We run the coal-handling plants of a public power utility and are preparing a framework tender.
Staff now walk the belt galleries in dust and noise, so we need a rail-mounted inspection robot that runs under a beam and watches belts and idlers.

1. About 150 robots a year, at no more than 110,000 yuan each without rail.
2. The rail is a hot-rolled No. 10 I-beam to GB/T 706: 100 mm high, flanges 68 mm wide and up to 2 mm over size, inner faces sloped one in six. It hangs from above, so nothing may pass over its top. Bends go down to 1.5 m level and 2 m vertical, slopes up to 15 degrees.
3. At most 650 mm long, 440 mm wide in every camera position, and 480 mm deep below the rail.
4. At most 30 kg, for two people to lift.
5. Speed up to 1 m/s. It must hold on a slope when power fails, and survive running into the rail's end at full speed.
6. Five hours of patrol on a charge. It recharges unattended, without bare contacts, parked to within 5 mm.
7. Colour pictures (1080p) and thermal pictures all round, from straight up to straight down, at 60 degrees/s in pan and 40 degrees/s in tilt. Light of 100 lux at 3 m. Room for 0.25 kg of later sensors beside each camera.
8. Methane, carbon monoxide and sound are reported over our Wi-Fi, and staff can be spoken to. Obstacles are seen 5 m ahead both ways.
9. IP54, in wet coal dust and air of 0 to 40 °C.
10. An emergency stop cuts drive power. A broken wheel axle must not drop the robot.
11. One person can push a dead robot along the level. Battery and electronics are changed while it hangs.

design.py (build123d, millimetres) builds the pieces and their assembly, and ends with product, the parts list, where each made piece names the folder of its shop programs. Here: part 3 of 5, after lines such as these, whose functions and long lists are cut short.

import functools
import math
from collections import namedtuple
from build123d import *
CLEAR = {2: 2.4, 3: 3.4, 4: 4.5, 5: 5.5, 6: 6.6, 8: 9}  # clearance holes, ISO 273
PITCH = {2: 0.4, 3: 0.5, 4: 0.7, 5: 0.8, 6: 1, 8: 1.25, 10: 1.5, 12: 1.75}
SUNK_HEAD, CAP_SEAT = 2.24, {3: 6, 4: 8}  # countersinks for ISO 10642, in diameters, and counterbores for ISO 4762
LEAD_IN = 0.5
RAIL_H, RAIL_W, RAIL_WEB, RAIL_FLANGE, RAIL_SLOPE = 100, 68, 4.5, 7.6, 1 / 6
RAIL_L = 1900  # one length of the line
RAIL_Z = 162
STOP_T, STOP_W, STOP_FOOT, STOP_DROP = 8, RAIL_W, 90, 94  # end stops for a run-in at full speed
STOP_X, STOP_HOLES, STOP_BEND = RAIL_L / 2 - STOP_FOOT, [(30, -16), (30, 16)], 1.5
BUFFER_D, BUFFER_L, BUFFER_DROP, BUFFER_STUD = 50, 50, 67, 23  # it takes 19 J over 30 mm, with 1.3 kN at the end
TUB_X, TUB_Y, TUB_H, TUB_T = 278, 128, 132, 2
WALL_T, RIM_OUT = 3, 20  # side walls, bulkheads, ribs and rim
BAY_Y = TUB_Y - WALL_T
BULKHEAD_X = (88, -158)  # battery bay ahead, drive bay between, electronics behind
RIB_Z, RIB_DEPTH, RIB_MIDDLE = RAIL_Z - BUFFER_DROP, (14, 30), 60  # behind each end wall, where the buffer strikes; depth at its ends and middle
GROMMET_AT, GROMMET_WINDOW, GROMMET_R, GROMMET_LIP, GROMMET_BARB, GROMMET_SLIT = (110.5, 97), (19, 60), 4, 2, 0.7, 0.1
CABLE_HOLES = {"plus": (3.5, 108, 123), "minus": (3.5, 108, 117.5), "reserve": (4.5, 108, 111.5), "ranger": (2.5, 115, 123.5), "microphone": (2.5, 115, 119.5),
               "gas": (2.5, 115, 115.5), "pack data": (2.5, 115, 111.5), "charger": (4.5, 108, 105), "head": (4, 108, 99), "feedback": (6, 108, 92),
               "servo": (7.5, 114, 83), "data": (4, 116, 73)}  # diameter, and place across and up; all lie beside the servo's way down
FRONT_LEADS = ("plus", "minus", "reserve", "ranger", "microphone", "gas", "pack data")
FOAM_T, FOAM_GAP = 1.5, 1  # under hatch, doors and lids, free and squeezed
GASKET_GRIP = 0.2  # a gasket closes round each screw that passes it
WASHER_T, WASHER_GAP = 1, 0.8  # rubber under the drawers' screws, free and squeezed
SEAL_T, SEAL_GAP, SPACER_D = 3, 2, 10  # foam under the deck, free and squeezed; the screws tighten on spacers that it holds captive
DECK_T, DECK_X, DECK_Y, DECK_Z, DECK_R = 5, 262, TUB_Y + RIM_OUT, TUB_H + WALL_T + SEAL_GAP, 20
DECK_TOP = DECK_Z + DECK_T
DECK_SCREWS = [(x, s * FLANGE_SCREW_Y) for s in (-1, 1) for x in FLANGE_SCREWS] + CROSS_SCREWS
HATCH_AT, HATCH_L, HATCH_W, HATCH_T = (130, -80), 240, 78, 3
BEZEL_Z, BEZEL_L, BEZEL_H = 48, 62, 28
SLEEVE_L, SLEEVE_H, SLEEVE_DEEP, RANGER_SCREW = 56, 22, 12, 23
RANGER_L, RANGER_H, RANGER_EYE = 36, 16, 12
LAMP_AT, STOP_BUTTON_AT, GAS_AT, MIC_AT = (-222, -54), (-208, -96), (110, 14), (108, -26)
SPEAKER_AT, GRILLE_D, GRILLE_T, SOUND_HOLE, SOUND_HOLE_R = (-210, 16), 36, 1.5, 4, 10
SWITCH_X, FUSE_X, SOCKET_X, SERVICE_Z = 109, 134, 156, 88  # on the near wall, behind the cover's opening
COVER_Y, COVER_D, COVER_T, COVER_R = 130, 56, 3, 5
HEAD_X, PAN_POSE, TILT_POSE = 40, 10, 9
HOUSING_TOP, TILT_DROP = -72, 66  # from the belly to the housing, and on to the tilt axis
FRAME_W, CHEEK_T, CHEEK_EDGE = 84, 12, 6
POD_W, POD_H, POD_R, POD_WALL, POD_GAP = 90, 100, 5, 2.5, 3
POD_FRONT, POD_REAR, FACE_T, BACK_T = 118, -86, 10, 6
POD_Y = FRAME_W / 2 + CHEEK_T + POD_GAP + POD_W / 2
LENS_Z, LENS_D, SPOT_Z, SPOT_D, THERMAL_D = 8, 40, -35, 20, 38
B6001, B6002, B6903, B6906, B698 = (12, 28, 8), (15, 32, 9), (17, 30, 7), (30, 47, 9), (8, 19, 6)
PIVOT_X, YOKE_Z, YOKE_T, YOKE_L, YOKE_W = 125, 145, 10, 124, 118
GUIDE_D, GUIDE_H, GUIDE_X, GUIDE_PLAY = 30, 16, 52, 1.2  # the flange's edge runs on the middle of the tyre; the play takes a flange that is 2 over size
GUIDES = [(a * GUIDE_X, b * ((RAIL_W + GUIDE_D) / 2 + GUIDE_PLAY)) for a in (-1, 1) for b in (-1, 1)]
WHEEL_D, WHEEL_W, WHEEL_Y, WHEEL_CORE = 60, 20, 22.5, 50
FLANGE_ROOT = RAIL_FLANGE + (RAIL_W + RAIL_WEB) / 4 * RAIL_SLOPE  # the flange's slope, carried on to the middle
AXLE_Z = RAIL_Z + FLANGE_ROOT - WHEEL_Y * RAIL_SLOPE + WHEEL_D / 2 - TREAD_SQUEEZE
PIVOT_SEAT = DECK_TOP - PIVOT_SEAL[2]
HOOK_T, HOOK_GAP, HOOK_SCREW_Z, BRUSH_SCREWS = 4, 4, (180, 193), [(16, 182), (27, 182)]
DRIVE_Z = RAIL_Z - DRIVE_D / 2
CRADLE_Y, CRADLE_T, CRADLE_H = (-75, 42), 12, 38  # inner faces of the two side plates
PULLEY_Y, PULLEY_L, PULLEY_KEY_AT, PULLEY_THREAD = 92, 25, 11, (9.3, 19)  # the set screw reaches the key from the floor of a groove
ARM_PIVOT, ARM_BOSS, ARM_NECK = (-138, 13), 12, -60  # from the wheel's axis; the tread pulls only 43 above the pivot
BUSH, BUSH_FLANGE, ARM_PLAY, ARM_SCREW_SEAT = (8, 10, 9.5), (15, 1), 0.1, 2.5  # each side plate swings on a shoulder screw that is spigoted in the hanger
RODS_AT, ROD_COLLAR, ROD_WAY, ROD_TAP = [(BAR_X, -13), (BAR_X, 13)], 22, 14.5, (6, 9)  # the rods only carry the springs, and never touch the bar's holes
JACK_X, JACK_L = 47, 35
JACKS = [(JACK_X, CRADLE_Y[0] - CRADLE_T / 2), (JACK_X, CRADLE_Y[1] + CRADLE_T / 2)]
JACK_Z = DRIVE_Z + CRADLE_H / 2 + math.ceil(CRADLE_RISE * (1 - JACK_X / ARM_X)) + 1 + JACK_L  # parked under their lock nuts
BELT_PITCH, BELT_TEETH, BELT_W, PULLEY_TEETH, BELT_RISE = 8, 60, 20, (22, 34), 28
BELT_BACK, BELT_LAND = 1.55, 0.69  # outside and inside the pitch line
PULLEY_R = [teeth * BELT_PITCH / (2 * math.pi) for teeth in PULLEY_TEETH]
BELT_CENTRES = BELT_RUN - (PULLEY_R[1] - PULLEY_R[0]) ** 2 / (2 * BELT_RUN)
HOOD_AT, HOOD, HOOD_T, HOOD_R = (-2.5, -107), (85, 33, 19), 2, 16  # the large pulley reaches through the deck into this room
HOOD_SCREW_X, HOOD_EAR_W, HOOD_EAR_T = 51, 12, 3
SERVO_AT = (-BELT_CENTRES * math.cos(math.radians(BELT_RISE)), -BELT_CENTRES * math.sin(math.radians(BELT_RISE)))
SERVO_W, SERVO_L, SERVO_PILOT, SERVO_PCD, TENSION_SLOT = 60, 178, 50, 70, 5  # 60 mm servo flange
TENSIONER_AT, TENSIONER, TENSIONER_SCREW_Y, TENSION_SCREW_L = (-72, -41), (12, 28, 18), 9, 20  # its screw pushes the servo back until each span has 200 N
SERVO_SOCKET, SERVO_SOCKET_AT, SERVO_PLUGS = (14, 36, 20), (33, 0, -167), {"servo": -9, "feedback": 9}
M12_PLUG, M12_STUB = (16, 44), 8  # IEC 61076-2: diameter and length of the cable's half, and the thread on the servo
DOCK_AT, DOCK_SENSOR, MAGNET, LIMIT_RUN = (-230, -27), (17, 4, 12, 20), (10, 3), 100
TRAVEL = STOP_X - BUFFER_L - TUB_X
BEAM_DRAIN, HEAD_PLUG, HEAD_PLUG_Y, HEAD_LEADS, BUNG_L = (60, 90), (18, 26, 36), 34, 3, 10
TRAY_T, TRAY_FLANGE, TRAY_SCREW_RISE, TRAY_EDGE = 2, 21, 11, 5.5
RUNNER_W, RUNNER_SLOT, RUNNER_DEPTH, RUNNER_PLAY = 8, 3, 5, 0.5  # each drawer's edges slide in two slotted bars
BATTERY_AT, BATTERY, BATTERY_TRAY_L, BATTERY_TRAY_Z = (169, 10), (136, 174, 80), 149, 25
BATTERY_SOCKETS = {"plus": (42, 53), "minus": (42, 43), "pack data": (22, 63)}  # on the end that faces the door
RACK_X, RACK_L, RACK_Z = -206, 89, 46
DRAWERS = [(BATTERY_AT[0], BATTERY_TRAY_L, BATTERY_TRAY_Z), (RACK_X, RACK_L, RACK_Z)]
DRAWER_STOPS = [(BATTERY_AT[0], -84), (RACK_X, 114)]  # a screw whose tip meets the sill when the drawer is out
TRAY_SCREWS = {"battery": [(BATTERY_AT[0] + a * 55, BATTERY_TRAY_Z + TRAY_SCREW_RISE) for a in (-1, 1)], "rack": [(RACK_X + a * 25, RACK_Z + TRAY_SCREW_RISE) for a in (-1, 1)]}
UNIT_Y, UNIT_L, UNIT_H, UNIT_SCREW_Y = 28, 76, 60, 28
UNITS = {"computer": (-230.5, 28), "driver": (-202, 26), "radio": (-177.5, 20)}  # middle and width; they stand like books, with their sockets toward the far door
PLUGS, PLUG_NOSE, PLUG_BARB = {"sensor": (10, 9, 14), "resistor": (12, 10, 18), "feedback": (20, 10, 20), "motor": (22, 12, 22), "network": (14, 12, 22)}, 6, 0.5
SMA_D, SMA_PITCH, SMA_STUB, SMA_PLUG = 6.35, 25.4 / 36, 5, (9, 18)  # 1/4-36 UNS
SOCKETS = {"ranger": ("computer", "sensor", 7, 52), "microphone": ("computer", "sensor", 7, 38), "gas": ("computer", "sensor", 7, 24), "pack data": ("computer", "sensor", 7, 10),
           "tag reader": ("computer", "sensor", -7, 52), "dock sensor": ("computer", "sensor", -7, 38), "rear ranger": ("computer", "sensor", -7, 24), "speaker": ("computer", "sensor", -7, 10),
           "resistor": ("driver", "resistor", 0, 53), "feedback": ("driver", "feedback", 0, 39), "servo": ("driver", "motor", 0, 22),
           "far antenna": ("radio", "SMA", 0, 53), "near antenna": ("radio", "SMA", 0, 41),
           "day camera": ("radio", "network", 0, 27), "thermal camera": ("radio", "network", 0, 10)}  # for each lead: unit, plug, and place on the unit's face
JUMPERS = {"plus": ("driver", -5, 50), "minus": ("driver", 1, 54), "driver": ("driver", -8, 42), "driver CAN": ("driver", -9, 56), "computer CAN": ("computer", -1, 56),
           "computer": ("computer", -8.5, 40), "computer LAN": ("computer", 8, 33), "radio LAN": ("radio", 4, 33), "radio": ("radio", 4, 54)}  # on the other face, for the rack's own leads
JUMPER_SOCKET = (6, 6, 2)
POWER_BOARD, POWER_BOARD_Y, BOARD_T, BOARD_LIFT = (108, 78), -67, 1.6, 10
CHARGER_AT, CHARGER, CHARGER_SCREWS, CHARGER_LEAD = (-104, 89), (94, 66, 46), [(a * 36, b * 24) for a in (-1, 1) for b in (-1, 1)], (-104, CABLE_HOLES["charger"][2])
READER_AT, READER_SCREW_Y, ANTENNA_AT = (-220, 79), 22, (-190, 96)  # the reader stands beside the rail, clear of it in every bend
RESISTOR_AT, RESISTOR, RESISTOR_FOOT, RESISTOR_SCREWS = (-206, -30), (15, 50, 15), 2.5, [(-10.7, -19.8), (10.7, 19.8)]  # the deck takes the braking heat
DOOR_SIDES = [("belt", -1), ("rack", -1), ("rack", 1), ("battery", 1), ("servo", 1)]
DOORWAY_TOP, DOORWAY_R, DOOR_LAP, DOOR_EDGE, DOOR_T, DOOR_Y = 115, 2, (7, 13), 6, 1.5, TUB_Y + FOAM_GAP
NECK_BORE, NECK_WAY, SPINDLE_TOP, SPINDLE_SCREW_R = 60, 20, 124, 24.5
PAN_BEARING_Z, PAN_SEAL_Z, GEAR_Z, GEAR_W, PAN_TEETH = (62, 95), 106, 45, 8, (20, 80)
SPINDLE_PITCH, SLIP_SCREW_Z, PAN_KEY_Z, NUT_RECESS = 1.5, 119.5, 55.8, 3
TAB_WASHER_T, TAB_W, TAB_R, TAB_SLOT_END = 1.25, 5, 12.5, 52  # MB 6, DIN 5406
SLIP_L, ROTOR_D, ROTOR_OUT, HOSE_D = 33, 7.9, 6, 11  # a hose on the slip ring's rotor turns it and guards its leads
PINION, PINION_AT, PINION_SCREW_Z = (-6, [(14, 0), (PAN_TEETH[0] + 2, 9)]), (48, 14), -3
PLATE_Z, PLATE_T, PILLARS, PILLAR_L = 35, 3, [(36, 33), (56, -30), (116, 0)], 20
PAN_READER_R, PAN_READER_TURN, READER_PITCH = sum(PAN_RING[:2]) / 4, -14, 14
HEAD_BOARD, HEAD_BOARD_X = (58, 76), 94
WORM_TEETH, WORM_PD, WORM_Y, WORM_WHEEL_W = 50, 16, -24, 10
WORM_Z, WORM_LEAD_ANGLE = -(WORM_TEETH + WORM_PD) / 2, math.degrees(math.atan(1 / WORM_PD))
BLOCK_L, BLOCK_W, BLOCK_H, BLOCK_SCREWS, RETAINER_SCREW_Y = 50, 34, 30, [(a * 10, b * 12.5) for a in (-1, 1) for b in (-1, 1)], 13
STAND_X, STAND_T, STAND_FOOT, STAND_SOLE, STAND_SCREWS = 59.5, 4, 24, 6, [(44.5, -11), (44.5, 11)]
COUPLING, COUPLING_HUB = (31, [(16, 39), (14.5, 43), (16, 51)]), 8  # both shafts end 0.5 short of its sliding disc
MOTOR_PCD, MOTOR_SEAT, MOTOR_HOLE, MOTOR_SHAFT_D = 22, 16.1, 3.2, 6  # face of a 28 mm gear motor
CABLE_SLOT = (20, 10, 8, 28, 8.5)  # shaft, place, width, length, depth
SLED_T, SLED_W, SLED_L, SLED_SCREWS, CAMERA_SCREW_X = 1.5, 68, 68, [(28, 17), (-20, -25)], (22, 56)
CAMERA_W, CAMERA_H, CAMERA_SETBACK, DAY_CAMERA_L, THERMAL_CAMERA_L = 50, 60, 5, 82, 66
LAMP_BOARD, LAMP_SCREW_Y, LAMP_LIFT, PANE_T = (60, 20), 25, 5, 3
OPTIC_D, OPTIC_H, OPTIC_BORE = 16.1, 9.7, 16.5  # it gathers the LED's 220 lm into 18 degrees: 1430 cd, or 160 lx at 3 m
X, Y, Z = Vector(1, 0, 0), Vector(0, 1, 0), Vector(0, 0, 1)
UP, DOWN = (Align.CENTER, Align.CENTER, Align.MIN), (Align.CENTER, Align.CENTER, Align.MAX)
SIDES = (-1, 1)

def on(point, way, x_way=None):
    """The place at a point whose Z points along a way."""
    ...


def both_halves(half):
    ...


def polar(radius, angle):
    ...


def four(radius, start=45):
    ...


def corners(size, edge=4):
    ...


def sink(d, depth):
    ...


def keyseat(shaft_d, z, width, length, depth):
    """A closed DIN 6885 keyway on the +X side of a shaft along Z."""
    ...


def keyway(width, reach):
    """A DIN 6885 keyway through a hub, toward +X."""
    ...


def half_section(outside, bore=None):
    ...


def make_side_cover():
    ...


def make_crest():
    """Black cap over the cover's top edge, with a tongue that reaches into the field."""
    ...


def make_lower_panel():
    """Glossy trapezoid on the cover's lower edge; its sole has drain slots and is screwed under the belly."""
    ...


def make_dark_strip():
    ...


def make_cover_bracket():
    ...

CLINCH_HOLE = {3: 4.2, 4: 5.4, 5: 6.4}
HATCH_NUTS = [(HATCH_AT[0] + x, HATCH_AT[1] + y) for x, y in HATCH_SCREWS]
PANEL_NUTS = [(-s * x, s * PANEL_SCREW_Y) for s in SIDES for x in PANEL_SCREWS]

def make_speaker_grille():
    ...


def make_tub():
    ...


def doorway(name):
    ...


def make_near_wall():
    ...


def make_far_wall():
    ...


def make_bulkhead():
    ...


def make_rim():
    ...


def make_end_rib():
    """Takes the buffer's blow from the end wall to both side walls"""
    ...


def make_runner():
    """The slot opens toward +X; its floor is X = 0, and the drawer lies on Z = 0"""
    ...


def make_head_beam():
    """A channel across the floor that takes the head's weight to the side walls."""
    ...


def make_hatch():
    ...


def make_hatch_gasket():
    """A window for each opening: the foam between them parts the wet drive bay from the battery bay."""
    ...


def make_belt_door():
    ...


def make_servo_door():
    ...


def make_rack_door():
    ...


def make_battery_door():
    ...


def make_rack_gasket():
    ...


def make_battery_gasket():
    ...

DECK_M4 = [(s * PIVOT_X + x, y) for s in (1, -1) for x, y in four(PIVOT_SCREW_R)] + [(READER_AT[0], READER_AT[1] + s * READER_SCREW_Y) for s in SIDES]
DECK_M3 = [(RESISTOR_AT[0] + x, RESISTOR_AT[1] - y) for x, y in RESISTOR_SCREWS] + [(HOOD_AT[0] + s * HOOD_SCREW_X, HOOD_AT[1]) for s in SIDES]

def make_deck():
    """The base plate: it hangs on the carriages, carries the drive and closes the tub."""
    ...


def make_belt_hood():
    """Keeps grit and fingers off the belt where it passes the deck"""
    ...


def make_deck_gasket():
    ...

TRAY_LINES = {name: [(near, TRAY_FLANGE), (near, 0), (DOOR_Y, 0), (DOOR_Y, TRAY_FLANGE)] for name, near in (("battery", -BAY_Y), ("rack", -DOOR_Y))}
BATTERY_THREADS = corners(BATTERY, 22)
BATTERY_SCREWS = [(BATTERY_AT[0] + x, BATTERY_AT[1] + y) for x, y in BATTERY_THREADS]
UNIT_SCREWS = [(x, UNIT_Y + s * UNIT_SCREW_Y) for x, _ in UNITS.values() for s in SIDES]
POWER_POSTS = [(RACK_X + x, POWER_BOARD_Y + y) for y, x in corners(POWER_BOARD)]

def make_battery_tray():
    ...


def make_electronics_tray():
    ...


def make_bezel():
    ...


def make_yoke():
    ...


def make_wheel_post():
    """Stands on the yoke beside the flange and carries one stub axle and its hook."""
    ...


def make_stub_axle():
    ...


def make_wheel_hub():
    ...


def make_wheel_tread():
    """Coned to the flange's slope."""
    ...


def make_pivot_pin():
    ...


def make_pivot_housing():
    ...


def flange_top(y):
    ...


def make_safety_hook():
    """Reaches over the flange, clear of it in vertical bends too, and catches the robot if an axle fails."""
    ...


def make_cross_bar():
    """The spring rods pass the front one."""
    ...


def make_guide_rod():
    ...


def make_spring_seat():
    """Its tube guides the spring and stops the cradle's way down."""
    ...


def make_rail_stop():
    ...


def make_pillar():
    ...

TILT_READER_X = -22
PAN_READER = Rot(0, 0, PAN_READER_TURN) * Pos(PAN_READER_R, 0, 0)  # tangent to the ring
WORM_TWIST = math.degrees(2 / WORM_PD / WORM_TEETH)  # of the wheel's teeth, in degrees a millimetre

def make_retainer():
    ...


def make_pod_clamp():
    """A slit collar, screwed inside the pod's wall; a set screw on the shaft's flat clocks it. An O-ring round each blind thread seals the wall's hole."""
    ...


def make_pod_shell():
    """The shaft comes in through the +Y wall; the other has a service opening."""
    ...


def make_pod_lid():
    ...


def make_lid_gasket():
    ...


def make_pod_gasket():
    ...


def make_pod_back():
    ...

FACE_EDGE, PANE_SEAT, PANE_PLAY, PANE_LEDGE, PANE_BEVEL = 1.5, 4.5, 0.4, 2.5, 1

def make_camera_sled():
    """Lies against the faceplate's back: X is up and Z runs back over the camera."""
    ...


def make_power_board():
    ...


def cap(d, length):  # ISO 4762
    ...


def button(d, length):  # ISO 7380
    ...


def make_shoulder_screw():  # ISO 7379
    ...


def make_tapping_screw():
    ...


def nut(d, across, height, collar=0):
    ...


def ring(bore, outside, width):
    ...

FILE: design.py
def make_tab_washer():  # MB 6, DIN 5406: one tab is bent into a slot of the nut; the others are left off
    with BuildPart() as part:
        with BuildSketch():
            Circle(19)
            Rectangle(22, TAB_W - 0.2, align=(Align.MIN, Align.CENTER))
            Circle(15.05, mode=Mode.SUBTRACT)
            with Locations((-TAB_R, 0)):
                Rectangle(4, TAB_W, align=(Align.MAX, Align.CENTER))
        extrude(amount=TAB_WASHER_T)
        with Locations((22, 0, 0)):
            Box(TAB_WASHER_T, TAB_W - 0.2, 5, align=(Align.MAX, Align.CENTER, Align.MIN))
    return part.part


@functools.cache
def clinch(d):
    outside, height = {3: (6.3, 1.5), 4: (7.9, 2), 5: (8.7, 2)}[d]
    with BuildPart() as part:
        Cylinder(outside / 2, height, align=UP)
        Cylinder(CLINCH_HOLE[d] / 2, 0.9, align=DOWN)
        Hole(d / 2)
    return part.part


def inner_ring(bore, outside, width):
    return ring(bore, bore + 0.32 * (outside - bore), width)


@functools.cache
def outer_ring(bore, outside, width):
    """With its two seals, which lie 0.3 under the faces."""
    with BuildPart() as part:
        add(ring(bore + 0.32 * (outside - bore) + 0.1, outside, width))
        with Locations(on((0, 0, 0), -Z), (0, 0, width)):
            sink(outside - 0.32 * (outside - bore), 0.3)
    return part.part


@functools.cache
def circlip(groove, width, t, lug):
    """DIN 471 on a shaft, or with a negative width and lug DIN 472 in a bore."""
    with BuildPart() as part:
        with BuildSketch():
            Circle(groove / 2 + max(width, 0))
            Circle(groove / 2 + min(width, 0), mode=Mode.SUBTRACT)
            with Locations(*[polar(groove / 2 + 0.55 * lug, s * 400 / groove) for s in SIDES]):
                Circle(0.45 * abs(lug))
                Circle(0.8, mode=Mode.SUBTRACT)
            Rectangle(groove, 3, align=(Align.MIN, Align.CENTER), mode=Mode.SUBTRACT)
        extrude(amount=t)
    return part.part


@functools.cache
def key(width, length):  # DIN 6885 A
    with BuildPart() as part:
        with BuildSketch():
            SlotOverall(length, width)
        extrude(amount=width)
    return part.part


def seated(shaft_d, z, width, length, depth):
    """The key in a shaft's keyway."""
    return on((shaft_d / 2 - depth, 0, z), X, Z) * key(width, length)


@functools.cache
def lip_seal(bore, outside, width):
    r, h = bore / 2, (outside - bore) / 2
    with BuildPart() as seal:
        with BuildSketch(Plane.XZ):
            Polygon(*[(r + a * h, b * width) for a, b in [(0.22, 0), (1, 0), (1, 1), (0.72, 1), (0.72, 0.28), (0.36, 0.28), (0.36, 0.95), (0.23, 0.95), (0, 0.72)]], align=None)
        revolve(axis=Axis.Z)
    return seal.part


@functools.cache
def o_ring(bore, cord):
    with BuildPart() as part:
        Torus((bore + cord) / 2, cord / 2)
    return part.part


def face_seal(bore, cord, _, depth):
    """The O-ring in a groove under Z = 0."""
    return Pos(0, 0, -depth / 2) * o_ring(bore, cord)


def make_arm_bush():
    with BuildPart() as bush:
        with Locations((0, 0, -BUSH_FLANGE[1])):
            Cylinder(BUSH_FLANGE[0] / 2, BUSH_FLANGE[1], align=UP)
            Cylinder(BUSH[1] / 2, BUSH[2], align=UP)
        Hole(BUSH[0] / 2)
    return bush.part


def grommet(cables):
    """Each hole is slit to the nearer edge, so a finished lead is laid in from the side; the window presses the slits shut."""
    width, height = GROMMET_WINDOW
    with BuildPart() as part:
        for z, over, t, taper in ((0, 0, WALL_T, 0), (WALL_T, 2.5, GROMMET_LIP, 0), (0, GROMMET_BARB, -GROMMET_LIP, 30)):
            with BuildSketch(Plane.XY.offset(z)):
                RectangleRounded(width + 2 * over, height + 2 * over, GROMMET_R + over)
            extrude(amount=t, taper=taper)
        with BuildSketch():
            for d, y, z in (CABLE_HOLES[name] for name in cables):
                with Locations((y - GROMMET_AT[0], z - GROMMET_AT[1])):
                    Circle(d / 2)
                    Rectangle(width, GROMMET_SLIT, align=(Align.MIN if y > GROMMET_AT[0] else Align.MAX, Align.CENTER))
        extrude(amount=WALL_T + GROMMET_LIP, both=True, mode=Mode.SUBTRACT)
    return part.part


def make_neck_bung():
    with BuildPart() as bung:
        Cylinder(NECK_WAY / 2 + 0.3, BUNG_L, align=DOWN)
        with GridLocations(2 * HEAD_LEADS, 0, 2, 1):
            Hole(CABLE_HOLES["head"][0] / 2)
    return bung.part


def make_buffer():
    with BuildPart() as buffer:
        Cylinder(BUFFER_D / 2, BUFFER_L, align=UP)
        fillet(buffer.edges().group_by(Axis.Z)[-1], 2)
        Cylinder(4, BUFFER_STUD, align=DOWN)
    return buffer.part


# ---------------------------------------------------------------- bought units
RAIL_HOLES = [(s * (STOP_X + x), y) for s in (1, -1) for x, y in STOP_HOLES]


def make_rail():
    toe, root = (FLANGE_ROOT - y / 2 * RAIL_SLOPE for y in (RAIL_W, RAIL_WEB))
    lower = [(RAIL_W / 2, 0), (RAIL_W / 2, toe), (RAIL_WEB / 2, root)]
    with BuildPart() as rail:
        with BuildSketch(Plane.YZ) as section:
            Polygon(*both_halves(lower + [(y, RAIL_H - z) for y, z in lower[::-1]]), align=None)
            fillet([v for v in section.vertices() if abs(v.X) < RAIL_WEB], 6.5)
            fillet([v for v in section.vertices() if abs(v.X) > RAIL_W / 2 - 1 and 1 < v.Y < RAIL_H - 1], 3.3)
        extrude(amount=RAIL_L / 2, both=True)
        with Locations(*[on((x, y, 0), -Z) for x, y in RAIL_HOLES]):
            sink(6, 12)
    return rail.part


def make_guide_roller():
    with BuildPart() as roller:
        add(ring(12.1, GUIDE_D, GUIDE_H - 2))
        chamfer(roller.edges().filter_by(GeomType.CIRCLE).group_by(SortBy.RADIUS)[-1], 0.8)
    return roller.part


BELT_LEAN = math.asin((PULLEY_R[0] - PULLEY_R[1]) / BELT_CENTRES)


def belt_point(s, h):
    """The point s along the belt, clockwise from the top of the small pulley, and h outside the pitch line."""
    (r1, r2), a = PULLEY_R, BELT_LEAN
    run, wrap = BELT_CENTRES * math.cos(a), r2 * (math.pi - 2 * a)
    if s < run:
        return (r1 + h) * math.sin(a) + s * math.cos(a), (r1 + h) * math.cos(a) - s * math.sin(a)
    if s < run + wrap:
        t = math.pi / 2 - a - (s - run) / r2
        return BELT_CENTRES + (r2 + h) * math.cos(t), (r2 + h) * math.sin(t)
    s -= run + wrap
    if s < run:
        return BELT_CENTRES + (r2 + h) * math.sin(a) - s * math.cos(a), -(r2 + h) * math.cos(a) - s * math.sin(a)
    t = a - math.pi / 2 - (s - run) / r1
    return (r1 + h) * math.cos(t), (r1 + h) * math.sin(t)


def pulley_turn(centre, tooth):
    """The angle that puts a pulley's first groove under one of the belt's teeth."""
    x, y = belt_point((tooth + 0.5) * BELT_PITCH, 0)
    return BELT_RISE + math.degrees(math.atan2(y, x - centre))


def make_belt():  # HTD 8M
    flank = [(1, -3.9), (1.8, -3.3), (2.4, -2.2), (2.9, -BELT_LAND)]
    small, large = belt_point(0, BELT_BACK), belt_point(BELT_CENTRES * math.cos(BELT_LEAN), BELT_BACK)
    with BuildPart() as belt:
        with BuildSketch():
            with BuildLine():
                Line(small, large)
                ThreePointArc(large, (BELT_CENTRES + PULLEY_R[1] + BELT_BACK, 0), (large[0], -large[1]))
                Line((large[0], -large[1]), (small[0], -small[1]))
                ThreePointArc((small[0], -small[1]), (-PULLEY_R[0] - BELT_BACK, 0), small)
            make_face()
            Polygon(*[belt_point((k + 0.5) * BELT_PITCH + s * u, h) for k in range(BELT_TEETH) for s in SIDES for u, h in flank[::s]][::-1], align=None, mode=Mode.SUBTRACT)
        extrude(amount=BELT_W, dir=Z)
    return belt.part


def pulley(teeth, flanged):  # HTD 8M, bore 14
    r = teeth * BELT_PITCH / (2 * math.pi) - BELT_LAND
    with BuildPart() as part:
        with BuildSketch():
            Circle(r)
            with PolarLocations(r, teeth):
                SlotOverall(7.2, 5.8, mode=Mode.SUBTRACT)
        extrude(amount=PULLEY_L)
        if flanged:
            with Locations((0, 0, 0), (0, 0, PULLEY_L - 1.5)):
                Cylinder(r + 2.7, 1.5, align=UP)
        Hole(7)
        keyway(5, PULLEY_THREAD[0])
        with Locations(on((r, 0, PULLEY_L / 2), X)):
            sink(CLEAR[4], r - PULLEY_THREAD[1])
            sink(4, r)
    return part.part


SERVO_SEATS = {name: Pos(*SERVO_SOCKET_AT) * on((SERVO_SOCKET[0] / 2, y, 0), X) for name, y in SERVO_PLUGS.items()}


def make_servo():
    """Reducer, motor, brake and encoder in a row behind the flange."""
    with BuildPart() as servo:
        for start, end, width in ((0, 18, SERVO_W), (48, 134, SERVO_W), (134, 160, SERVO_W - 2), (160, SERVO_L, SERVO_W - 6)):
            with BuildSketch(Plane.XY.offset(-start)) as section:
                Rectangle(width, width)
                chamfer(section.vertices(), 3)
            extrude(amount=start - end)
        Cylinder(SERVO_W / 2 - 1, 50, align=DOWN)
        Cylinder(SERVO_PILOT / 2, 3, align=UP)
        with Locations(SERVO_SOCKET_AT):  # one socket for power, one for brake and encoder
            Box(*SERVO_SOCKET)
        with Locations(*SERVO_SEATS.values()):
            Cylinder(6, M12_STUB, align=UP)
        with Locations((0, 0, 3)):
            sink(14.1, 23)
        with Locations(*four(SERVO_PCD / 2)):
            sink(5, 12)
    return servo.part


SERVO_KEY = (14, PULLEY_Y + CRADLE_Y[0] + PULLEY_KEY_AT, 5, 20, 3)


def make_servo_shaft():
    with BuildPart() as shaft:
        revolve(half_section((-19.9, [(14, 40)])), Axis.Z)
        keyseat(*SERVO_KEY)
    return shaft.part


def gear_motor(gearbox):
    with BuildPart() as motor:
        Cylinder(14, gearbox, align=DOWN)
        Cylinder(13.8, gearbox + 38, align=DOWN)
        Cylinder(8, 2, align=UP)
        with Locations((15, 0, -gearbox - 32)):  # socket
            Box(6, 8, 6)
        with Locations((0, 0, 2)):
            sink(6.1, 12)
        with Locations(*four(MOTOR_PCD / 2)):
            sink(3, 6)
    return motor.part


def make_motor_shaft():
    with BuildPart() as shaft:
        revolve(half_section((-9.9, [(6, 16)])), Axis.Z)
        with Locations((4.5, 0, 4)):
            Box(4, 8, 12, align=UP, mode=Mode.SUBTRACT)
    return shaft.part


def make_slip_ring():
    with BuildPart() as capsule:
        Cylinder(11, SLIP_L, align=UP)
        with Locations(on((0, 0, 0), -Z)):
            sink(ROTOR_D + 0.1, SLIP_L - ROTOR_OUT + 0.1)
    return capsule.part


COUPLING_SCREWS = (35, 47)


def make_coupling():
    with BuildPart() as coupling:
        revolve(half_section(COUPLING), Axis.Z)
        with Locations(on((0, 0, COUPLING[0]), -Z), (0, 0, COUPLING[1][-1][1])):
            sink(MOTOR_SHAFT_D, COUPLING_HUB)
        with Locations(*[on((8, 0, z), X) for z in COUPLING_SCREWS]):
            sink(3, 8)
    return coupling.part


def make_encoder_reader():
    with BuildPart() as reader:
        Box(9, 23, 4.5, align=UP)
        with Locations(*[(0, s * READER_PITCH / 2, 4.5) for s in SIDES]):
            sink(CLEAR[3], 4.5)
            sink(CAP_SEAT[3], 2)
    return reader.part


def cased(size, tapped_at=(), through=()):
    """A boxed unit that stands on Z = 0, with M4 threads in its base."""
    with BuildPart() as unit:
        with BuildSketch():
            RectangleRounded(size[0], size[1], 3)
        extrude(amount=size[2])
        for x, y in tapped_at:
            with Locations(on((x, y, 0), -Z)):
                sink(4, 8)
        for point in through:
            with Locations(point):
                Hole(CLEAR[4] / 2)
    return unit.part


def plug_nose(kind, play=0):
    """One cut corner keys it, and the barb of its thumb latch holds it."""
    width, height = (side - 2 + 2 * play for side in PLUGS[kind][:2])
    with BuildPart() as nose:
        with BuildSketch() as section:
            Rectangle(width, height)
            chamfer(section.vertices().sort_by(Axis((0, 0, 0), (1, 1, 0)))[0], 2)
        extrude(amount=-PLUG_NOSE - play)
        with BuildSketch(Plane.YZ):
            Polygon((height / 2, -2), (height / 2, -5), (height / 2 + PLUG_BARB, -2), align=None)
        extrude(amount=1.5 + play, both=True)
    return nose.part


@functools.cache
def latching_plug(kind):
    with BuildPart() as plug:
        Box(*PLUGS[kind], align=UP)
        chamfer(plug.edges().group_by(Axis.Z)[-1], 1.5)
        add(plug_nose(kind))
        chamfer(plug.edges().group_by(Axis.Z)[0], LEAD_IN)
    return plug.part


@functools.cache
def round_plug(d, length, thread_d, thread_l):
    """With a coupling nut and a boot."""
    with BuildPart() as plug:
        Cylinder(d / 2, 0.7 * length, align=UP)
        with Locations((0, 0, length)):
            Cone(0.42 * d, 0.3 * d, 0.3 * length, align=DOWN)
        with Locations(on((0, 0, 0), -Z)):
            sink(thread_d, thread_l + 1.5)
    return plug.part


def socket_seat(name):
    """On a unit's far face."""
    _, _, x, z = SOCKETS[name]
    return on((x, UNIT_L / 2, z), Y, -X)


def rack_unit(name):
    with BuildPart() as unit:
        add(cased((UNITS[name][1], UNIT_L, UNIT_H), [(0, s * UNIT_SCREW_Y) for s in SIDES]))
        for socket, kind in [(socket, kind) for socket, (owner, kind, _, _) in SOCKETS.items() if owner == name]:
            if kind == "SMA":
                with Locations(socket_seat(socket)):
                    Cylinder(SMA_D / 2, SMA_STUB, align=UP)
            else:
                add(socket_seat(socket) * plug_nose(kind, 0.05), mode=Mode.SUBTRACT)
        with Locations(*[on((x, -UNIT_L / 2, z), -Y, X) for owner, x, z in JUMPERS.values() if owner == name]):
            Box(*JUMPER_SOCKET, align=UP)
    return unit.part


def make_battery():
    with BuildPart() as pack:
        add(cased(BATTERY, BATTERY_THREADS))
        with Locations(*[on((x, BATTERY[1] / 2, z), Y, X) for x, z in BATTERY_SOCKETS.values()]):
            Box(10, 10, 4, align=UP)
    return pack.part

def make_brake_resistor():
    with BuildPart() as resistor:
        Box(*RESISTOR, align=UP)
        chamfer(resistor.edges().group_by(Axis.Z)[-1].filter_by(Axis.Y), 3)
        with Locations(*RESISTOR_SCREWS):
            Box(8, 10, RESISTOR_FOOT, align=UP)
            Hole(1.6)
    return resistor.part


def panel_unit(head, rise, thread, depth, lens=0):
    """A round unit for one panel hole: its collar seats on Z = 0. The gasket that it is sold with is drawn as part of the collar"""
    with BuildPart() as unit:
        Cylinder(head / 2, min(rise, 4), align=UP)
        Cylinder((lens or head) / 2, rise, align=UP)
        fillet(unit.edges().group_by(Axis.Z)[-1], min(rise / 3, 4))
        Cylinder(thread / 2, depth, align=DOWN)
    return unit.part


def make_stop_button():
    with BuildPart() as stop:
        with Locations((0, 0, 9)):
            Cylinder(15, 9, align=UP)
        fillet(stop.edges().group_by(Axis.Z)[-1], 5)
        Cylinder(6.5, 9, align=UP)
        Cylinder(11, 4, align=UP)
        Cylinder(8, 28, align=DOWN)
    return stop.part


def make_main_switch():
    with BuildPart() as switch:
        Box(31, 25, 2.2, align=UP)
        Box(28.3, 21.8, 17, align=DOWN)
        with BuildSketch(Plane.XZ):
            Polygon((-12, 2), (12, 2), (12, 3), (0, 4), (-12, 7), align=None)  # rocker
        extrude(amount=9, both=True)
        with BuildSketch(Plane.XZ):
            Polygon(*both_halves([(14, -10), (14.8, -WALL_T)]), align=None)  # barbs
        extrude(amount=4, both=True)
        with Locations((5, 0, -17)):
            with GridLocations(10, 11, 2, 2):
                Box(0.8, 6.3, 9, align=DOWN)
    return switch.part


def make_ranger():
    with BuildPart() as ranger:
        with BuildSketch(Plane.XY.offset(-8)):
            SlotOverall(RANGER_L, RANGER_H)
        extrude(amount=SLEEVE_DEEP + 9)
        with Locations(*[(s * (RANGER_L - RANGER_H) / 2, 0, SLEEVE_DEEP + 1) for s in SIDES]):  # sender and receiver
            sink(RANGER_EYE, 1)
        with BuildSketch():
            SlotOverall(SLEEVE_L, SLEEVE_H)
            with GridLocations(2 * RANGER_SCREW, 0, 2, 1):
                Circle(1.6, mode=Mode.SUBTRACT)
        extrude(amount=-2)
    return ranger.part


def camera(length):
    """In the sled's axes, with its lens through the sled."""
    with BuildPart() as block:
        with Locations((0, 0, CAMERA_SETBACK)):
            Box(CAMERA_H, CAMERA_W, length, align=UP)
            chamfer(block.edges().filter_by(Axis.Z), 4)
            Cylinder(16, CAMERA_SETBACK + 4, align=DOWN)
        with Locations(on((0, 0, -4), -Z)):
            sink(26, 1.5)
        with Locations((0, 0, length + CAMERA_SETBACK)):  # socket
            Box(8, 14, 3, align=UP)
        with Locations(*[on((CAMERA_H / 2, 0, z), X) for z in CAMERA_SCREW_X]):
            sink(3, 6)
    return block.part


def make_lamp_optic():
    """A total-reflection lens in its holder, with a hollow over the LED."""
    with BuildPart() as optic:
        Cylinder(OPTIC_D / 2, OPTIC_H, align=UP)
        with Locations(on((0, 0, 0), -Z)):
            sink(7, 3.5)
    return optic.part


def make_rail_brush():  # the bristles drag on the flange; they are drawn just clear of it
    (y0, z), (y1, _) = BRUSH_SCREWS
    with BuildPart() as brush:
        with BuildSketch():
            Polygon((y0 - 4, flange_top(y0 - 4) + 0.3), (y1 + 3, flange_top(y1 + 3) + 0.3), (y1 + 3, z), (y0 - 4, z), align=None)
        extrude(amount=1.5, both=True)
        with Locations(((y0 + y1) / 2, z)):
            Box(y1 - y0 + 10, 10, 6)
        with Locations(*BRUSH_SCREWS):
            Hole(CLEAR[3] / 2)
    return brush.part


# ---------------------------------------------------------------- places
BELLY = TILT_DROP - HOUSING_TOP + polar(POD_FRONT - FACE_EDGE, TILT_POSE)[1] + polar(POD_H / 2, TILT_POSE)[0]  # over the pods' lowest edge
FORE, FAR = -Y, X  # the body's X and Y
BODY = on((0, 0, BELLY), Z, FORE)
ENDS = [BODY * Rot(0, 0, a) for a in (0, 180)]  # front, rear
COVERS = [e * on((0, -COVER_Y, 0), -Y, X) for e in ENDS]  # near, far
DOOR_SEATS = [BODY * on((doorway(name).x, s * TUB_Y, doorway(name).z), Y * s, -X * s) for name, s in DOOR_SIDES]
DOORS = [p * Pos(0, 0, FOAM_GAP * (name in TRAY_SCREWS)) for p, (name, _) in zip(DOOR_SEATS, DOOR_SIDES)]  # the drive bay is open to the weather and has no gaskets
DOOR_SCREWS = [(k, p) for k, (name, _) in enumerate(DOOR_SIDES) for p in doorway(name).screws]
TRAY_ENDS = [(x, TRAY_LINES[name][end][0], z) for end in (0, -1) for name, screws in TRAY_SCREWS.items() for x, z in screws]
TRAY_SCREW_SEATS = [BODY * on((x, y, z), Y * y) * Pos(0, 0, WALL_T if y == -BAY_Y else DOOR_T) for x, y, z in TRAY_ENDS]
GROMMET_SEATS = [BODY * on((x, *GROMMET_AT), X, Y) for x in BULKHEAD_X]
RUNNERS = [BODY * on((x + s * (length / 2 + RUNNER_PLAY), 0, z - TRAY_T), Z, -X * s) for x, length, z in DRAWERS for s in SIDES]
DRAWER_STOP_SEATS = [BODY * Pos(*p, z) for p, (_, _, z) in zip(DRAWER_STOPS, DRAWERS)]
RACK = {name: BODY * Pos(x, UNIT_Y, RACK_Z) for name, (x, _) in UNITS.items()}
PLUG_SEATS = {name: RACK[unit] * socket_seat(name) for name, (unit, *_) in SOCKETS.items()}
STOPS = [e * on((STOP_X, 0, RAIL_Z), -Z, X) for e in ENDS]
BEZELS = [e * on((TUB_X, 0, BEZEL_Z), X, Y) for e in ENDS]
CARRIAGES = [e * Pos(PIVOT_X, 0, 0) for e in ENDS]
WHEELS = [c * on((0, s * WHEEL_Y, AXLE_Z), Y * s, Z) for c in CARRIAGES for s in SIDES]
HOOKS = [(c, s) for c in CARRIAGES for s in SIDES]
ROLLERS = [c * Pos(x, y, YOKE_Z + YOKE_T) for c in CARRIAGES for x, y in GUIDES]
RODS = [BODY * Pos(*p) for p in RODS_AT]
CRADLE = BODY * on((0, 0, DRIVE_Z), -Y, X)
ARM = CRADLE * Pos(*ARM_PIVOT, -CRADLE_Y[0])
TENSION = CRADLE * Pos(*TENSIONER_AT, -CRADLE_Y[0])
DRIVE = CRADLE * Rot(0, 0, pulley_turn(BELT_CENTRES, 24))
SERVO = CRADLE * Pos(*SERVO_AT, -CRADLE_Y[0])
SERVO_SHAFT = SERVO * Rot(0, 0, pulley_turn(0, 55))
PULLEYS = [SERVO_SHAFT * Pos(0, 0, PULLEY_Y + CRADLE_Y[0]), DRIVE * Pos(0, 0, PULLEY_Y)]
SERVICE = [BODY * on((x, -TUB_Y, SERVICE_Z), -Y, Z) for x in (SWITCH_X, FUSE_X, SOCKET_X)]
CHARGE = BODY * on((CHARGER_AT[0], TUB_Y, CHARGER_AT[1]), Y, X)
POWER = BODY * on((RACK_X, POWER_BOARD_Y, RACK_Z - TRAY_T + BOARD_LIFT), Z, Y)
AXES = BODY * Pos(HEAD_X, 0, HOUSING_TOP - TILT_DROP)
FIXED = AXES * Rot(0, 0, 45)
NUT_SEAT = FIXED * on((0, 0, GEAR_Z + NUT_RECESS), -Z, X)
PAN = AXES * Rot(0, 0, PAN_POSE)
TILT = PAN * Rot(0, TILT_POSE, 0)
PAN_RATIO = PAN_TEETH[1] / PAN_TEETH[0]
PAN_MOTOR = PAN * Pos(*PINION_AT, PLATE_Z)
PAN_ROTOR = PAN_MOTOR * Rot(0, 0, (1 + PAN_RATIO) * (math.degrees(math.atan2(*PINION_AT[::-1])) + PAN_POSE) + 180 + 180 / PAN_TEETH[0] - PAN_POSE + 90)
HEAD = PAN * on((HEAD_BOARD_X, 0, PLATE_Z + PLATE_T - BOARD_LIFT), -Z, X)
WORM_AT = PAN * Pos(0, WORM_Y, WORM_Z)
WORM_ROTOR = WORM_AT * on((0, 0, 0), X, -Z) * Rot(0, 0, WORM_TEETH * (TILT_POSE + WORM_TWIST * WORM_WHEEL_W / 2))
TILT_MOTOR = WORM_AT * on((STAND_X, 0, 0), -X, Z)
SHAFT = TILT * on((0, 0, 0), Y, Z)
GEAR_AT = SHAFT * Pos(0, 0, WORM_Y - WORM_WHEEL_W / 2)
CHEEKS = [PAN * on((0, s * FRAME_W / 2, 0), Y * s) for s in SIDES]
READERS = [PAN * PAN_READER * Pos(0, 0, PLATE_Z + PLATE_T), PAN * on((TILT_READER_X, FRAME_W / 2, 0), -Y, X)]
PODS = [TILT * Rot(a, 0, 0) * Pos(0, -POD_Y, 0) for a in (0, 180)]  # day, thermal
FACES = [TILT * on((POD_FRONT - FACE_T, s * POD_Y, 0), X, Y) for s in SIDES]
SLEDS = [f * on((0, z, 0), -Z, Y) for f, z in zip(FACES, (LENS_Z, 0))]
LAMP = FACES[0] * Pos(0, SPOT_Z, -LAMP_LIFT - BOARD_T)

# Keyed sockets on the boards
POWER_PLUGS = {"battery": (-47, -22), "servo": (46, -23),
               **{name: (x, 33) for name, x in {"reserve": -41, "charger": -32, "stop": -22, "lamp": -13, "head": -3, "radio": 7, "driver": 16, "computer": 33}.items()}}
HEAD_PLUGS = {"supply": (-21, 18), "pan encoder": (-21, 2), "tilt encoder": (-21, -14), "pan motor": (-8, -31), "tilt motor": (14, 31), "day pod": (22, 12), "thermal pod": (22, -4)}
LAMP_PLUG = (16, 0)


def under(point, z=0):
    return BODY * on((*point, z), -Z, X)


def at(place, *point):
    return [round(v, 3) for v in (place * Pos(*point or (0, 0, 0))).position]


def way(place, along=Z):
    return [round(v, 6) for v in (place * Pos(along)).position - place.position]


# ---------------------------------------------------------------- words for the product
def each(name, count, which=0):
    """The names of one of several equal sets of copies."""
    return [f"{name}-{which * count + k + 1}" for k in range(count)]


def put(copies, source=None, travel=30, **more):
    step = {"put": [copies] if isinstance(copies, str) else copies, **more}
    return step if source is None else {**step, "from": list(source), "travel": travel}


def group(name, steps, source=None, travel=30, **more):
    """Built aside, then brought in."""
    return [{"group": name, "steps": steps}, put("@" + name, source, travel, **more)]


def members(steps):
    return [c for s in steps for c in (members(s["steps"]) if "group" in s else s["put"]) if c[0] != "@"]


def rings(name, k):
    return [f"{name} inner ring-{k}", f"{name} outer ring-{k}"]


def thread(d, start, end, male=False, pitch=None):
    return {"male": male, "d": d, "pitch": pitch or PITCH[d], "from": list(start), "to": list(end)}


def bought(name, material, finish, grams, *threads, **more):
    return {"bought": name, "material": material, "finish": finish, "grams": grams, **({"threads": list(threads)} if threads else {}), **more}


def made(material, finish, *names, **more):
    return {name: {"folder": name.lower().replace(" ", "_"), "material": material, "finish": finish, **more} for name in names}


def hinge(name, base, moves, place, **more):
    return {"name": name, "type": "hinge", "on": base, "moves": moves, "at": at(place), "axis": way(place), **more}


def cable(d, *legs, finish="black rubber"):
    """Each leg is a body, its place and the corners of the way; bends have a radius of over three diameters."""
    through = []
    for body, place, *points in legs:
        points = [Vector(*p) for p in points]
        ways = [(b - a).normalized() for a, b in zip(points, points[1:])]
        stations = [(points[0], ways[0])]
        for corner, a, b in zip(points[1:], ways, ways[1:]):
            reach = 3.3 * d * math.tan(math.radians(a.get_angle(b)) / 2)
            stations += [(corner - a * reach, a), (corner + b * reach, b)]
        through += [[body, at(place, *p), way(place, w)] for p, w in stations + [(points[-1], ways[-1])]]
    return {"d": d, "finish": finish, "through": through}


def lead(d, *points, **more):
    return cable(d, ("body", BODY, *points), **more)


def passing(name, *xs):
    """Points on the line through a cable's holes in the grommets."""
    return [(x, *CABLE_HOLES[name][1:]) for x in xs]


def battery_plug(name, reach):
    """Out of one of the pack's sockets, toward the door."""
    x, z = BATTERY_SOCKETS[name]
    return [(BATTERY_AT[0] + x, BATTERY_AT[1] + BATTERY[1] / 2 + 4 + out, BATTERY_TRAY_Z + z) for out in (0, reach)]


def unit_plug(name, y, *heights):
    """Down from the heights, if any, and from y into the lead's plug on a unit of the rack."""
    kind = SOCKETS[name][1]
    x, end, z = at(BODY.inverse() * PLUG_SEATS[name], 0, 0, PLUGS.get(kind, SMA_PLUG)[-1])
    return [(x, y, h) for h in (*heights, z)] + [(x, end, z)]


def to_computer(name, start, y):
    """Through both grommets, and over the leads below it to its plug."""
    down = unit_plug(name, y, CABLE_HOLES[name][2])
    return passing(name, start, down[0][0]) + down


def from_beside(name, x, y, z):
    """Up or down to the plug's height, and sideways to it."""
    into = unit_plug(name, y)
    return [(x, y, z), (x, *into[0][1:]), *into]


def servo_lead(name, turn, **more):
    """A loop between the servo's plug and the bulkhead rolls with the cradle."""
    (d, y, _), plug = CABLE_HOLES[name], at(BODY.inverse() * SERVO * SERVO_SEATS[name], 0, 0, M12_PLUG[1])
    loop = lead(d, plug, (turn, *plug[1:]), *passing(name, turn, BULKHEAD_X[1] - 8), *unit_plug(name, y), **more)
    for station in loop["through"][:2]:
        station[0] = "cradle"
    return loop


def pod_lead(d, side, beside, *start, **more):
    """A loose turn round the tilt shaft gives the slack for its half turn; then the lead runs through the shaft to a camera."""
    y, r, lens, length = CABLE_SLOT[1] + 1 + 3 * side, 26 + beside, *((LENS_Z, DAY_CAMERA_L) if side < 0 else (0, THERMAL_CAMERA_L))
    socket = (POD_FRONT - FACE_T - length - CAMERA_SETBACK - 3, (POD_Y - beside) * side, lens)
    return cable(d, ("head", PAN, *start, (6, y, -r), (-r, y, -r), (-r, y, 0)),
                 ("pods", TILT, (-14, y, r - 2), (beside, y, r - 2), (beside, y, 0), (beside, 76 * side, 0), (beside, *socket[1:]), socket), **more)


def power_plug(name, z, beside=0):
    """Down from a height into a socket of the power board."""
    x, y, top = at(BODY.inverse() * POWER, *POWER_PLUGS[name], BOARD_T)
    return [(x + beside, y, z), (x + beside, y, top)]


def over_board(name, x, z):
    """Along X to a socket in the power board's rear row."""
    down = power_plug(name, z)
    return [(x, *down[0][1:]), *down]


def jumper(name, *ys):
    """Out of a unit's near face."""
    unit, x, z = JUMPERS[name]
    return [(UNITS[unit][0] + x, y, RACK_Z + z) for y in (UNIT_Y - UNIT_L / 2 - JUMPER_SOCKET[2], *ys)]


def head_plug(name, z):
    x, y, top = at(PAN.inverse() * HEAD, *HEAD_PLUGS[name], BOARD_T)
    return [(x, y, z), (x, y, top)]


if __name__ == "__main__":
    cover, crest, panel, strip, bracket, bulkhead = make_side_cover(), make_crest(), make_lower_panel(), make_dark_strip(), make_cover_bracket(), make_bulkhead()
    bezel, ranger, tapping, rail_stop, buffer = make_bezel(), make_ranger(), make_tapping_screw(), make_rail_stop(), make_buffer()
    rack_door, rack_gasket, lid_gasket = make_rack_door(), make_rack_gasket(), make_lid_gasket()
    yoke, post, axle, wheel_hub, wheel_tread, hook, brush = make_yoke(), make_wheel_post(), make_stub_axle(), make_wheel_hub(), make_wheel_tread(), make_safety_hook(), make_rail_brush()
    pivot_pin, pivot_housing, roller, shoulder_screw = make_pivot_pin(), make_pivot_housing(), make_guide_roller(), make_shoulder_screw()
    cross_bar, guide_rod, spring_seat, retainer, reader, motor_shaft = make_cross_bar(), make_guide_rod(), make_spring_seat(), make_retainer(), make_encoder_reader(), make_motor_shaft()
    pod_shell, pod_clamp, pod_lid, pod_back, pod_gasket, sled = make_pod_shell(), make_pod_clamp(), make_pod_lid(), make_pod_back(), make_pod_gasket(), make_camera_sled()
    end_rib, runner, pillar, pane_z = make_end_rib(), make_runner(), make_pillar(), FACE_T - PANE_SEAT
    wheel_bearings = [w * Pos(0, 0, z) for w in WHEELS for z in (0.5, -7.5)]
    pivot_bearings = [c * Pos(0, 0, PIVOT_SEAT - k * B6001[2]) for c in CARRIAGES for k in (1, 2)]
    drive_bearings = [CRADLE * Pos(0, 0, z) for z in (-CRADLE_Y[0], -CRADLE_Y[1] - B6002[2])]
    pan_bearings = [AXES * Pos(0, 0, z) for z in PAN_BEARING_Z]
    worm_ends = [WORM_AT * on((s * BLOCK_L / 2, 0, 0), X * s, Y) for s in SIDES]
    antennas = [(ANTENNA_AT[0], s * ANTENNA_AT[1]) for s in SIDES]
    plugged = lambda kind: [PLUG_SEATS[name] for name, socket in SOCKETS.items() if socket[1] == kind]
    assembly = Compound(children=[
        BODY * Pos(0, 0, RAIL_Z) * make_rail(),  # Rail-1
        *[p * rail_stop for p in STOPS],  # Rail stop
        *[p * Pos(x, y, STOP_T) * cap(6, 16) for p in STOPS for x, y in STOP_HOLES],  # Rail stop screw
        *[p * on((0, 0, BUFFER_DROP), -X) * buffer for p in STOPS],  # Buffer
        *[p * on((STOP_T, 0, BUFFER_DROP), X) * nut(8, 13, 6.8) for p in STOPS],  # Buffer nut
        under((READER_AT[0], 27), RAIL_Z) * ring(0, 12, 2),  # Position tag-1
        under(DOCK_AT, RAIL_Z) * ring(0, *MAGNET),  # Dock magnet-1
        *[BODY * Pos(DOCK_AT[0] + s * (TRAVEL - LIMIT_RUN), DOCK_AT[1], RAIL_Z - MAGNET[1]) * ring(0, *MAGNET) for s in SIDES],  # Limit magnet

        BODY * make_tub(),  # Tub-1
        BODY * on((0, -BAY_Y, 0), -Y, Z) * make_near_wall(),  # Near wall-1
        BODY * on((0, BAY_Y, 0), Y, Z) * make_far_wall(),  # Far wall-1
        *[BODY * on((x, 0, 0), X, Y) * bulkhead for x in BULKHEAD_X],  # Bulkhead
        BODY * Pos(0, 0, TUB_T) * make_head_beam(),  # Head beam-1
        *[e * on((TUB_X - TUB_T, 0, RIB_Z), Z, Y) * end_rib for e in ENDS],  # End rib
        *[p * runner for p in RUNNERS],  # Runner
        BODY * Pos(0, 0, TUB_H) * make_rim(),  # Rim-1
        *[under(p, TUB_H) * clinch(5) for p in DECK_SCREWS],  # Deck nut
        *[BODY * Pos(*p, TUB_T) * clinch(3) for p in HATCH_NUTS],  # Hatch nut
        *[BODY * Pos(*p, TUB_T) * clinch(4) for p in PANEL_NUTS],  # Panel nut
        GROMMET_SEATS[0] * grommet(FRONT_LEADS),  # Front grommet-1
        GROMMET_SEATS[1] * grommet(CABLE_HOLES),  # Rear grommet-1
        under(HATCH_AT) * make_hatch_gasket(),  # Hatch gasket-1
        under(HATCH_AT, -FOAM_GAP) * make_hatch(),  # Hatch-1
        *[under(p, -FOAM_GAP - HATCH_T) * button(3, 8) for p in HATCH_NUTS],  # Hatch screw
        DOORS[0] * make_belt_door(),  # Belt door-1
        *[p * rack_gasket for p in DOOR_SEATS[1:3]],  # Rack gasket
        *[p * rack_door for p in DOORS[1:3]],  # Rack door
        DOOR_SEATS[3] * make_battery_gasket(),  # Battery gasket-1
        DOORS[3] * make_battery_door(),  # Battery door-1
        DOORS[4] * make_servo_door(),  # Servo door-1
        *[DOOR_SEATS[k] * on((*p, -WALL_T), -Z) * clinch(3) for k, p in DOOR_SCREWS],  # Door nut
        *[DOORS[k] * Pos(*p, DOOR_T) * button(3, 8) for k, p in DOOR_SCREWS],  # Door screw
        *[p * bezel for p in BEZELS],  # Bezel
        *[p * Pos(0, 0, -SLEEVE_DEEP) * ranger for p in BEZELS],  # Obstacle sensor
        *[p * on((s * RANGER_SCREW, 0, -SLEEVE_DEEP - 2), -Z) * tapping for p in BEZELS for s in SIDES],  # Sensor screw
        under(LAMP_AT) * panel_unit(29, 30, 22, 36, 26),  # Green lamp-1
        BODY * Pos(*LAMP_AT, TUB_T) * nut(22, 26, 4),  # Green lamp nut-1
        under(STOP_BUTTON_AT) * make_stop_button(),  # Stop button-1
        BODY * Pos(*STOP_BUTTON_AT, TUB_T) * nut(16, 19, 2.5),  # Stop button nut-1
        under(GAS_AT) * panel_unit(28, 8, 20, 14),  # Gas sensor-1
        BODY * Pos(*GAS_AT, TUB_T) * nut(20, 24, 3),  # Gas sensor nut-1
        under(MIC_AT) * panel_unit(17, 5, 12, 18),  # Microphone-1
        BODY * Pos(*MIC_AT, TUB_T) * nut(12, 15, 2.5),  # Microphone nut-1
        BODY * Pos(*SPEAKER_AT, TUB_T) * ring(0, 40, 6),  # Speaker-1
        under(SPEAKER_AT) * make_speaker_grille(),  # Speaker grille-1
        SERVICE[0] * make_main_switch(),  # Main switch-1
        SERVICE[1] * panel_unit(16, 11, 12, 28, 13),  # Fuse holder-1
        SERVICE[1] * on((0, 0, -WALL_T), -Z) * nut(12, 15, 2.5),  # Fuse holder nut-1
        SERVICE[2] * panel_unit(19, 10, 16, 14, 16),  # Charging socket-1
        SERVICE[2] * on((0, 0, -WALL_T), -Z) * nut(16, 19, 2.5),  # Charging socket nut-1
        CHARGE * cased(CHARGER, CHARGER_SCREWS),  # Charge receiver-1
        *[CHARGE * on((x, y, -WALL_T), -Z) * button(4, 10) for x, y in CHARGER_SCREWS],  # Receiver screw

        BODY * on((BATTERY_AT[0], 0, BATTERY_TRAY_Z - TRAY_T), Z, Y) * make_battery_tray(),  # Battery tray-1
        BODY * on((RACK_X, 0, RACK_Z - TRAY_T), Z, Y) * make_electronics_tray(),  # Electronics tray-1
        *[BODY * on((x, y, z), -Y * y) * Pos(0, 0, TRAY_T) * clinch(4) for x, y, z in TRAY_ENDS],  # Tray nut
        *[p * ring(4 - GASKET_GRIP, 8, WASHER_T) for p in TRAY_SCREW_SEATS],  # Sealing washer
        *[p * Pos(0, 0, WASHER_GAP) * button(4, 8) for p in TRAY_SCREW_SEATS],  # Tray screw
        *[p * on((0, 0, -TRAY_T), -Z) * clinch(4) for p in DRAWER_STOP_SEATS],  # Drawer stop nut
        *[p * button(4, 8) for p in DRAWER_STOP_SEATS],  # Drawer stop screw
        BODY * Pos(*BATTERY_AT, BATTERY_TRAY_Z) * make_battery(),  # Battery-1
        *[under(p, BATTERY_TRAY_Z - TRAY_T) * button(4, 8) for p in BATTERY_SCREWS],  # Battery screw
        RACK["computer"] * rack_unit("computer"),  # Computer-1
        RACK["driver"] * rack_unit("driver"),  # Servo driver-1
        RACK["radio"] * rack_unit("radio"),  # Radio-1
        *[p * latching_plug("sensor") for p in plugged("sensor")],  # Sensor plug
        PLUG_SEATS["resistor"] * latching_plug("resistor"),  # Resistor plug-1
        PLUG_SEATS["feedback"] * latching_plug("feedback"),  # Feedback plug-1
        PLUG_SEATS["servo"] * latching_plug("motor"),  # Motor plug-1
        *[p * latching_plug("network") for p in plugged("network")],  # Network plug
        *[p * round_plug(*SMA_PLUG, SMA_D, SMA_STUB) for p in plugged("SMA")],  # Antenna plug
        *[under(p, RACK_Z - TRAY_T) * button(4, 8) for p in UNIT_SCREWS],  # Unit screw
        *[BODY * Pos(*p, RACK_Z - TRAY_T) * ring(3, CLINCH_HOLE[3], BOARD_LIFT) for p in POWER_POSTS],  # Board post
        POWER * make_power_board(),  # Power board-1
        *[POWER * Pos(*p, BOARD_T) * button(3, 6) for p in corners(POWER_BOARD)],  # Board screw

        BODY * Pos(0, 0, DECK_Z - SEAL_GAP) * make_deck_gasket(),  # Deck gasket-1
        *[BODY * Pos(*p, DECK_Z - SEAL_GAP) * ring(5.3, SPACER_D, SEAL_GAP) for p in DECK_SCREWS],  # Deck spacer
        BODY * Pos(0, 0, DECK_Z) * make_deck(),  # Deck-1
        *[BODY * Pos(*p, DECK_TOP) * button(5, 12) for p in DECK_SCREWS],  # Deck screw
        BODY * Pos(*READER_AT, DECK_TOP) * cased((36, 54, 12), through=[(0, s * READER_SCREW_Y) for s in SIDES]),  # Tag reader-1
        *[BODY * Pos(*p, DECK_TOP + 12) * button(4, 16) for p in DECK_M4[8:]],  # Tag reader screw
        *[BODY * Pos(*p, DECK_TOP) * panel_unit(18, 42, 12, 10, 11) for p in antennas],  # Antenna
        *[under(p, DECK_Z) * nut(12, 15, 2.5) for p in antennas],  # Antenna nut
        under(RESISTOR_AT, DECK_Z) * make_brake_resistor(),  # Brake resistor-1
        *[under(p, DECK_Z - RESISTOR_FOOT) * button(3, 8) for p in DECK_M3[:2]],  # Resistor screw
        BODY * Pos(*DOCK_AT, DECK_TOP) * panel_unit(*DOCK_SENSOR),  # Dock switch-1
        under(DOCK_AT, DECK_Z) * nut(12, 15, 2.5),  # Dock switch nut-1
        BODY * Pos(*HOOD_AT, DECK_TOP) * make_belt_hood(),  # Belt hood-1
        *[BODY * Pos(*p, DECK_TOP + HOOD_EAR_T) * button(3, 8) for p in DECK_M3[2:]],  # Hood screw
        *[BODY * Pos(*p, JACK_Z) * cap(6, JACK_L) for p in JACKS],  # Jack screw
        *[BODY * Pos(*p, DECK_TOP) * nut(6, 10, 5.2) for p in JACKS],  # Jack nut

        *[p * cover for p in COVERS],  # Side cover
        *[p * crest for p in COVERS],  # Crest
        *[p * panel for p in COVERS],  # Lower panel
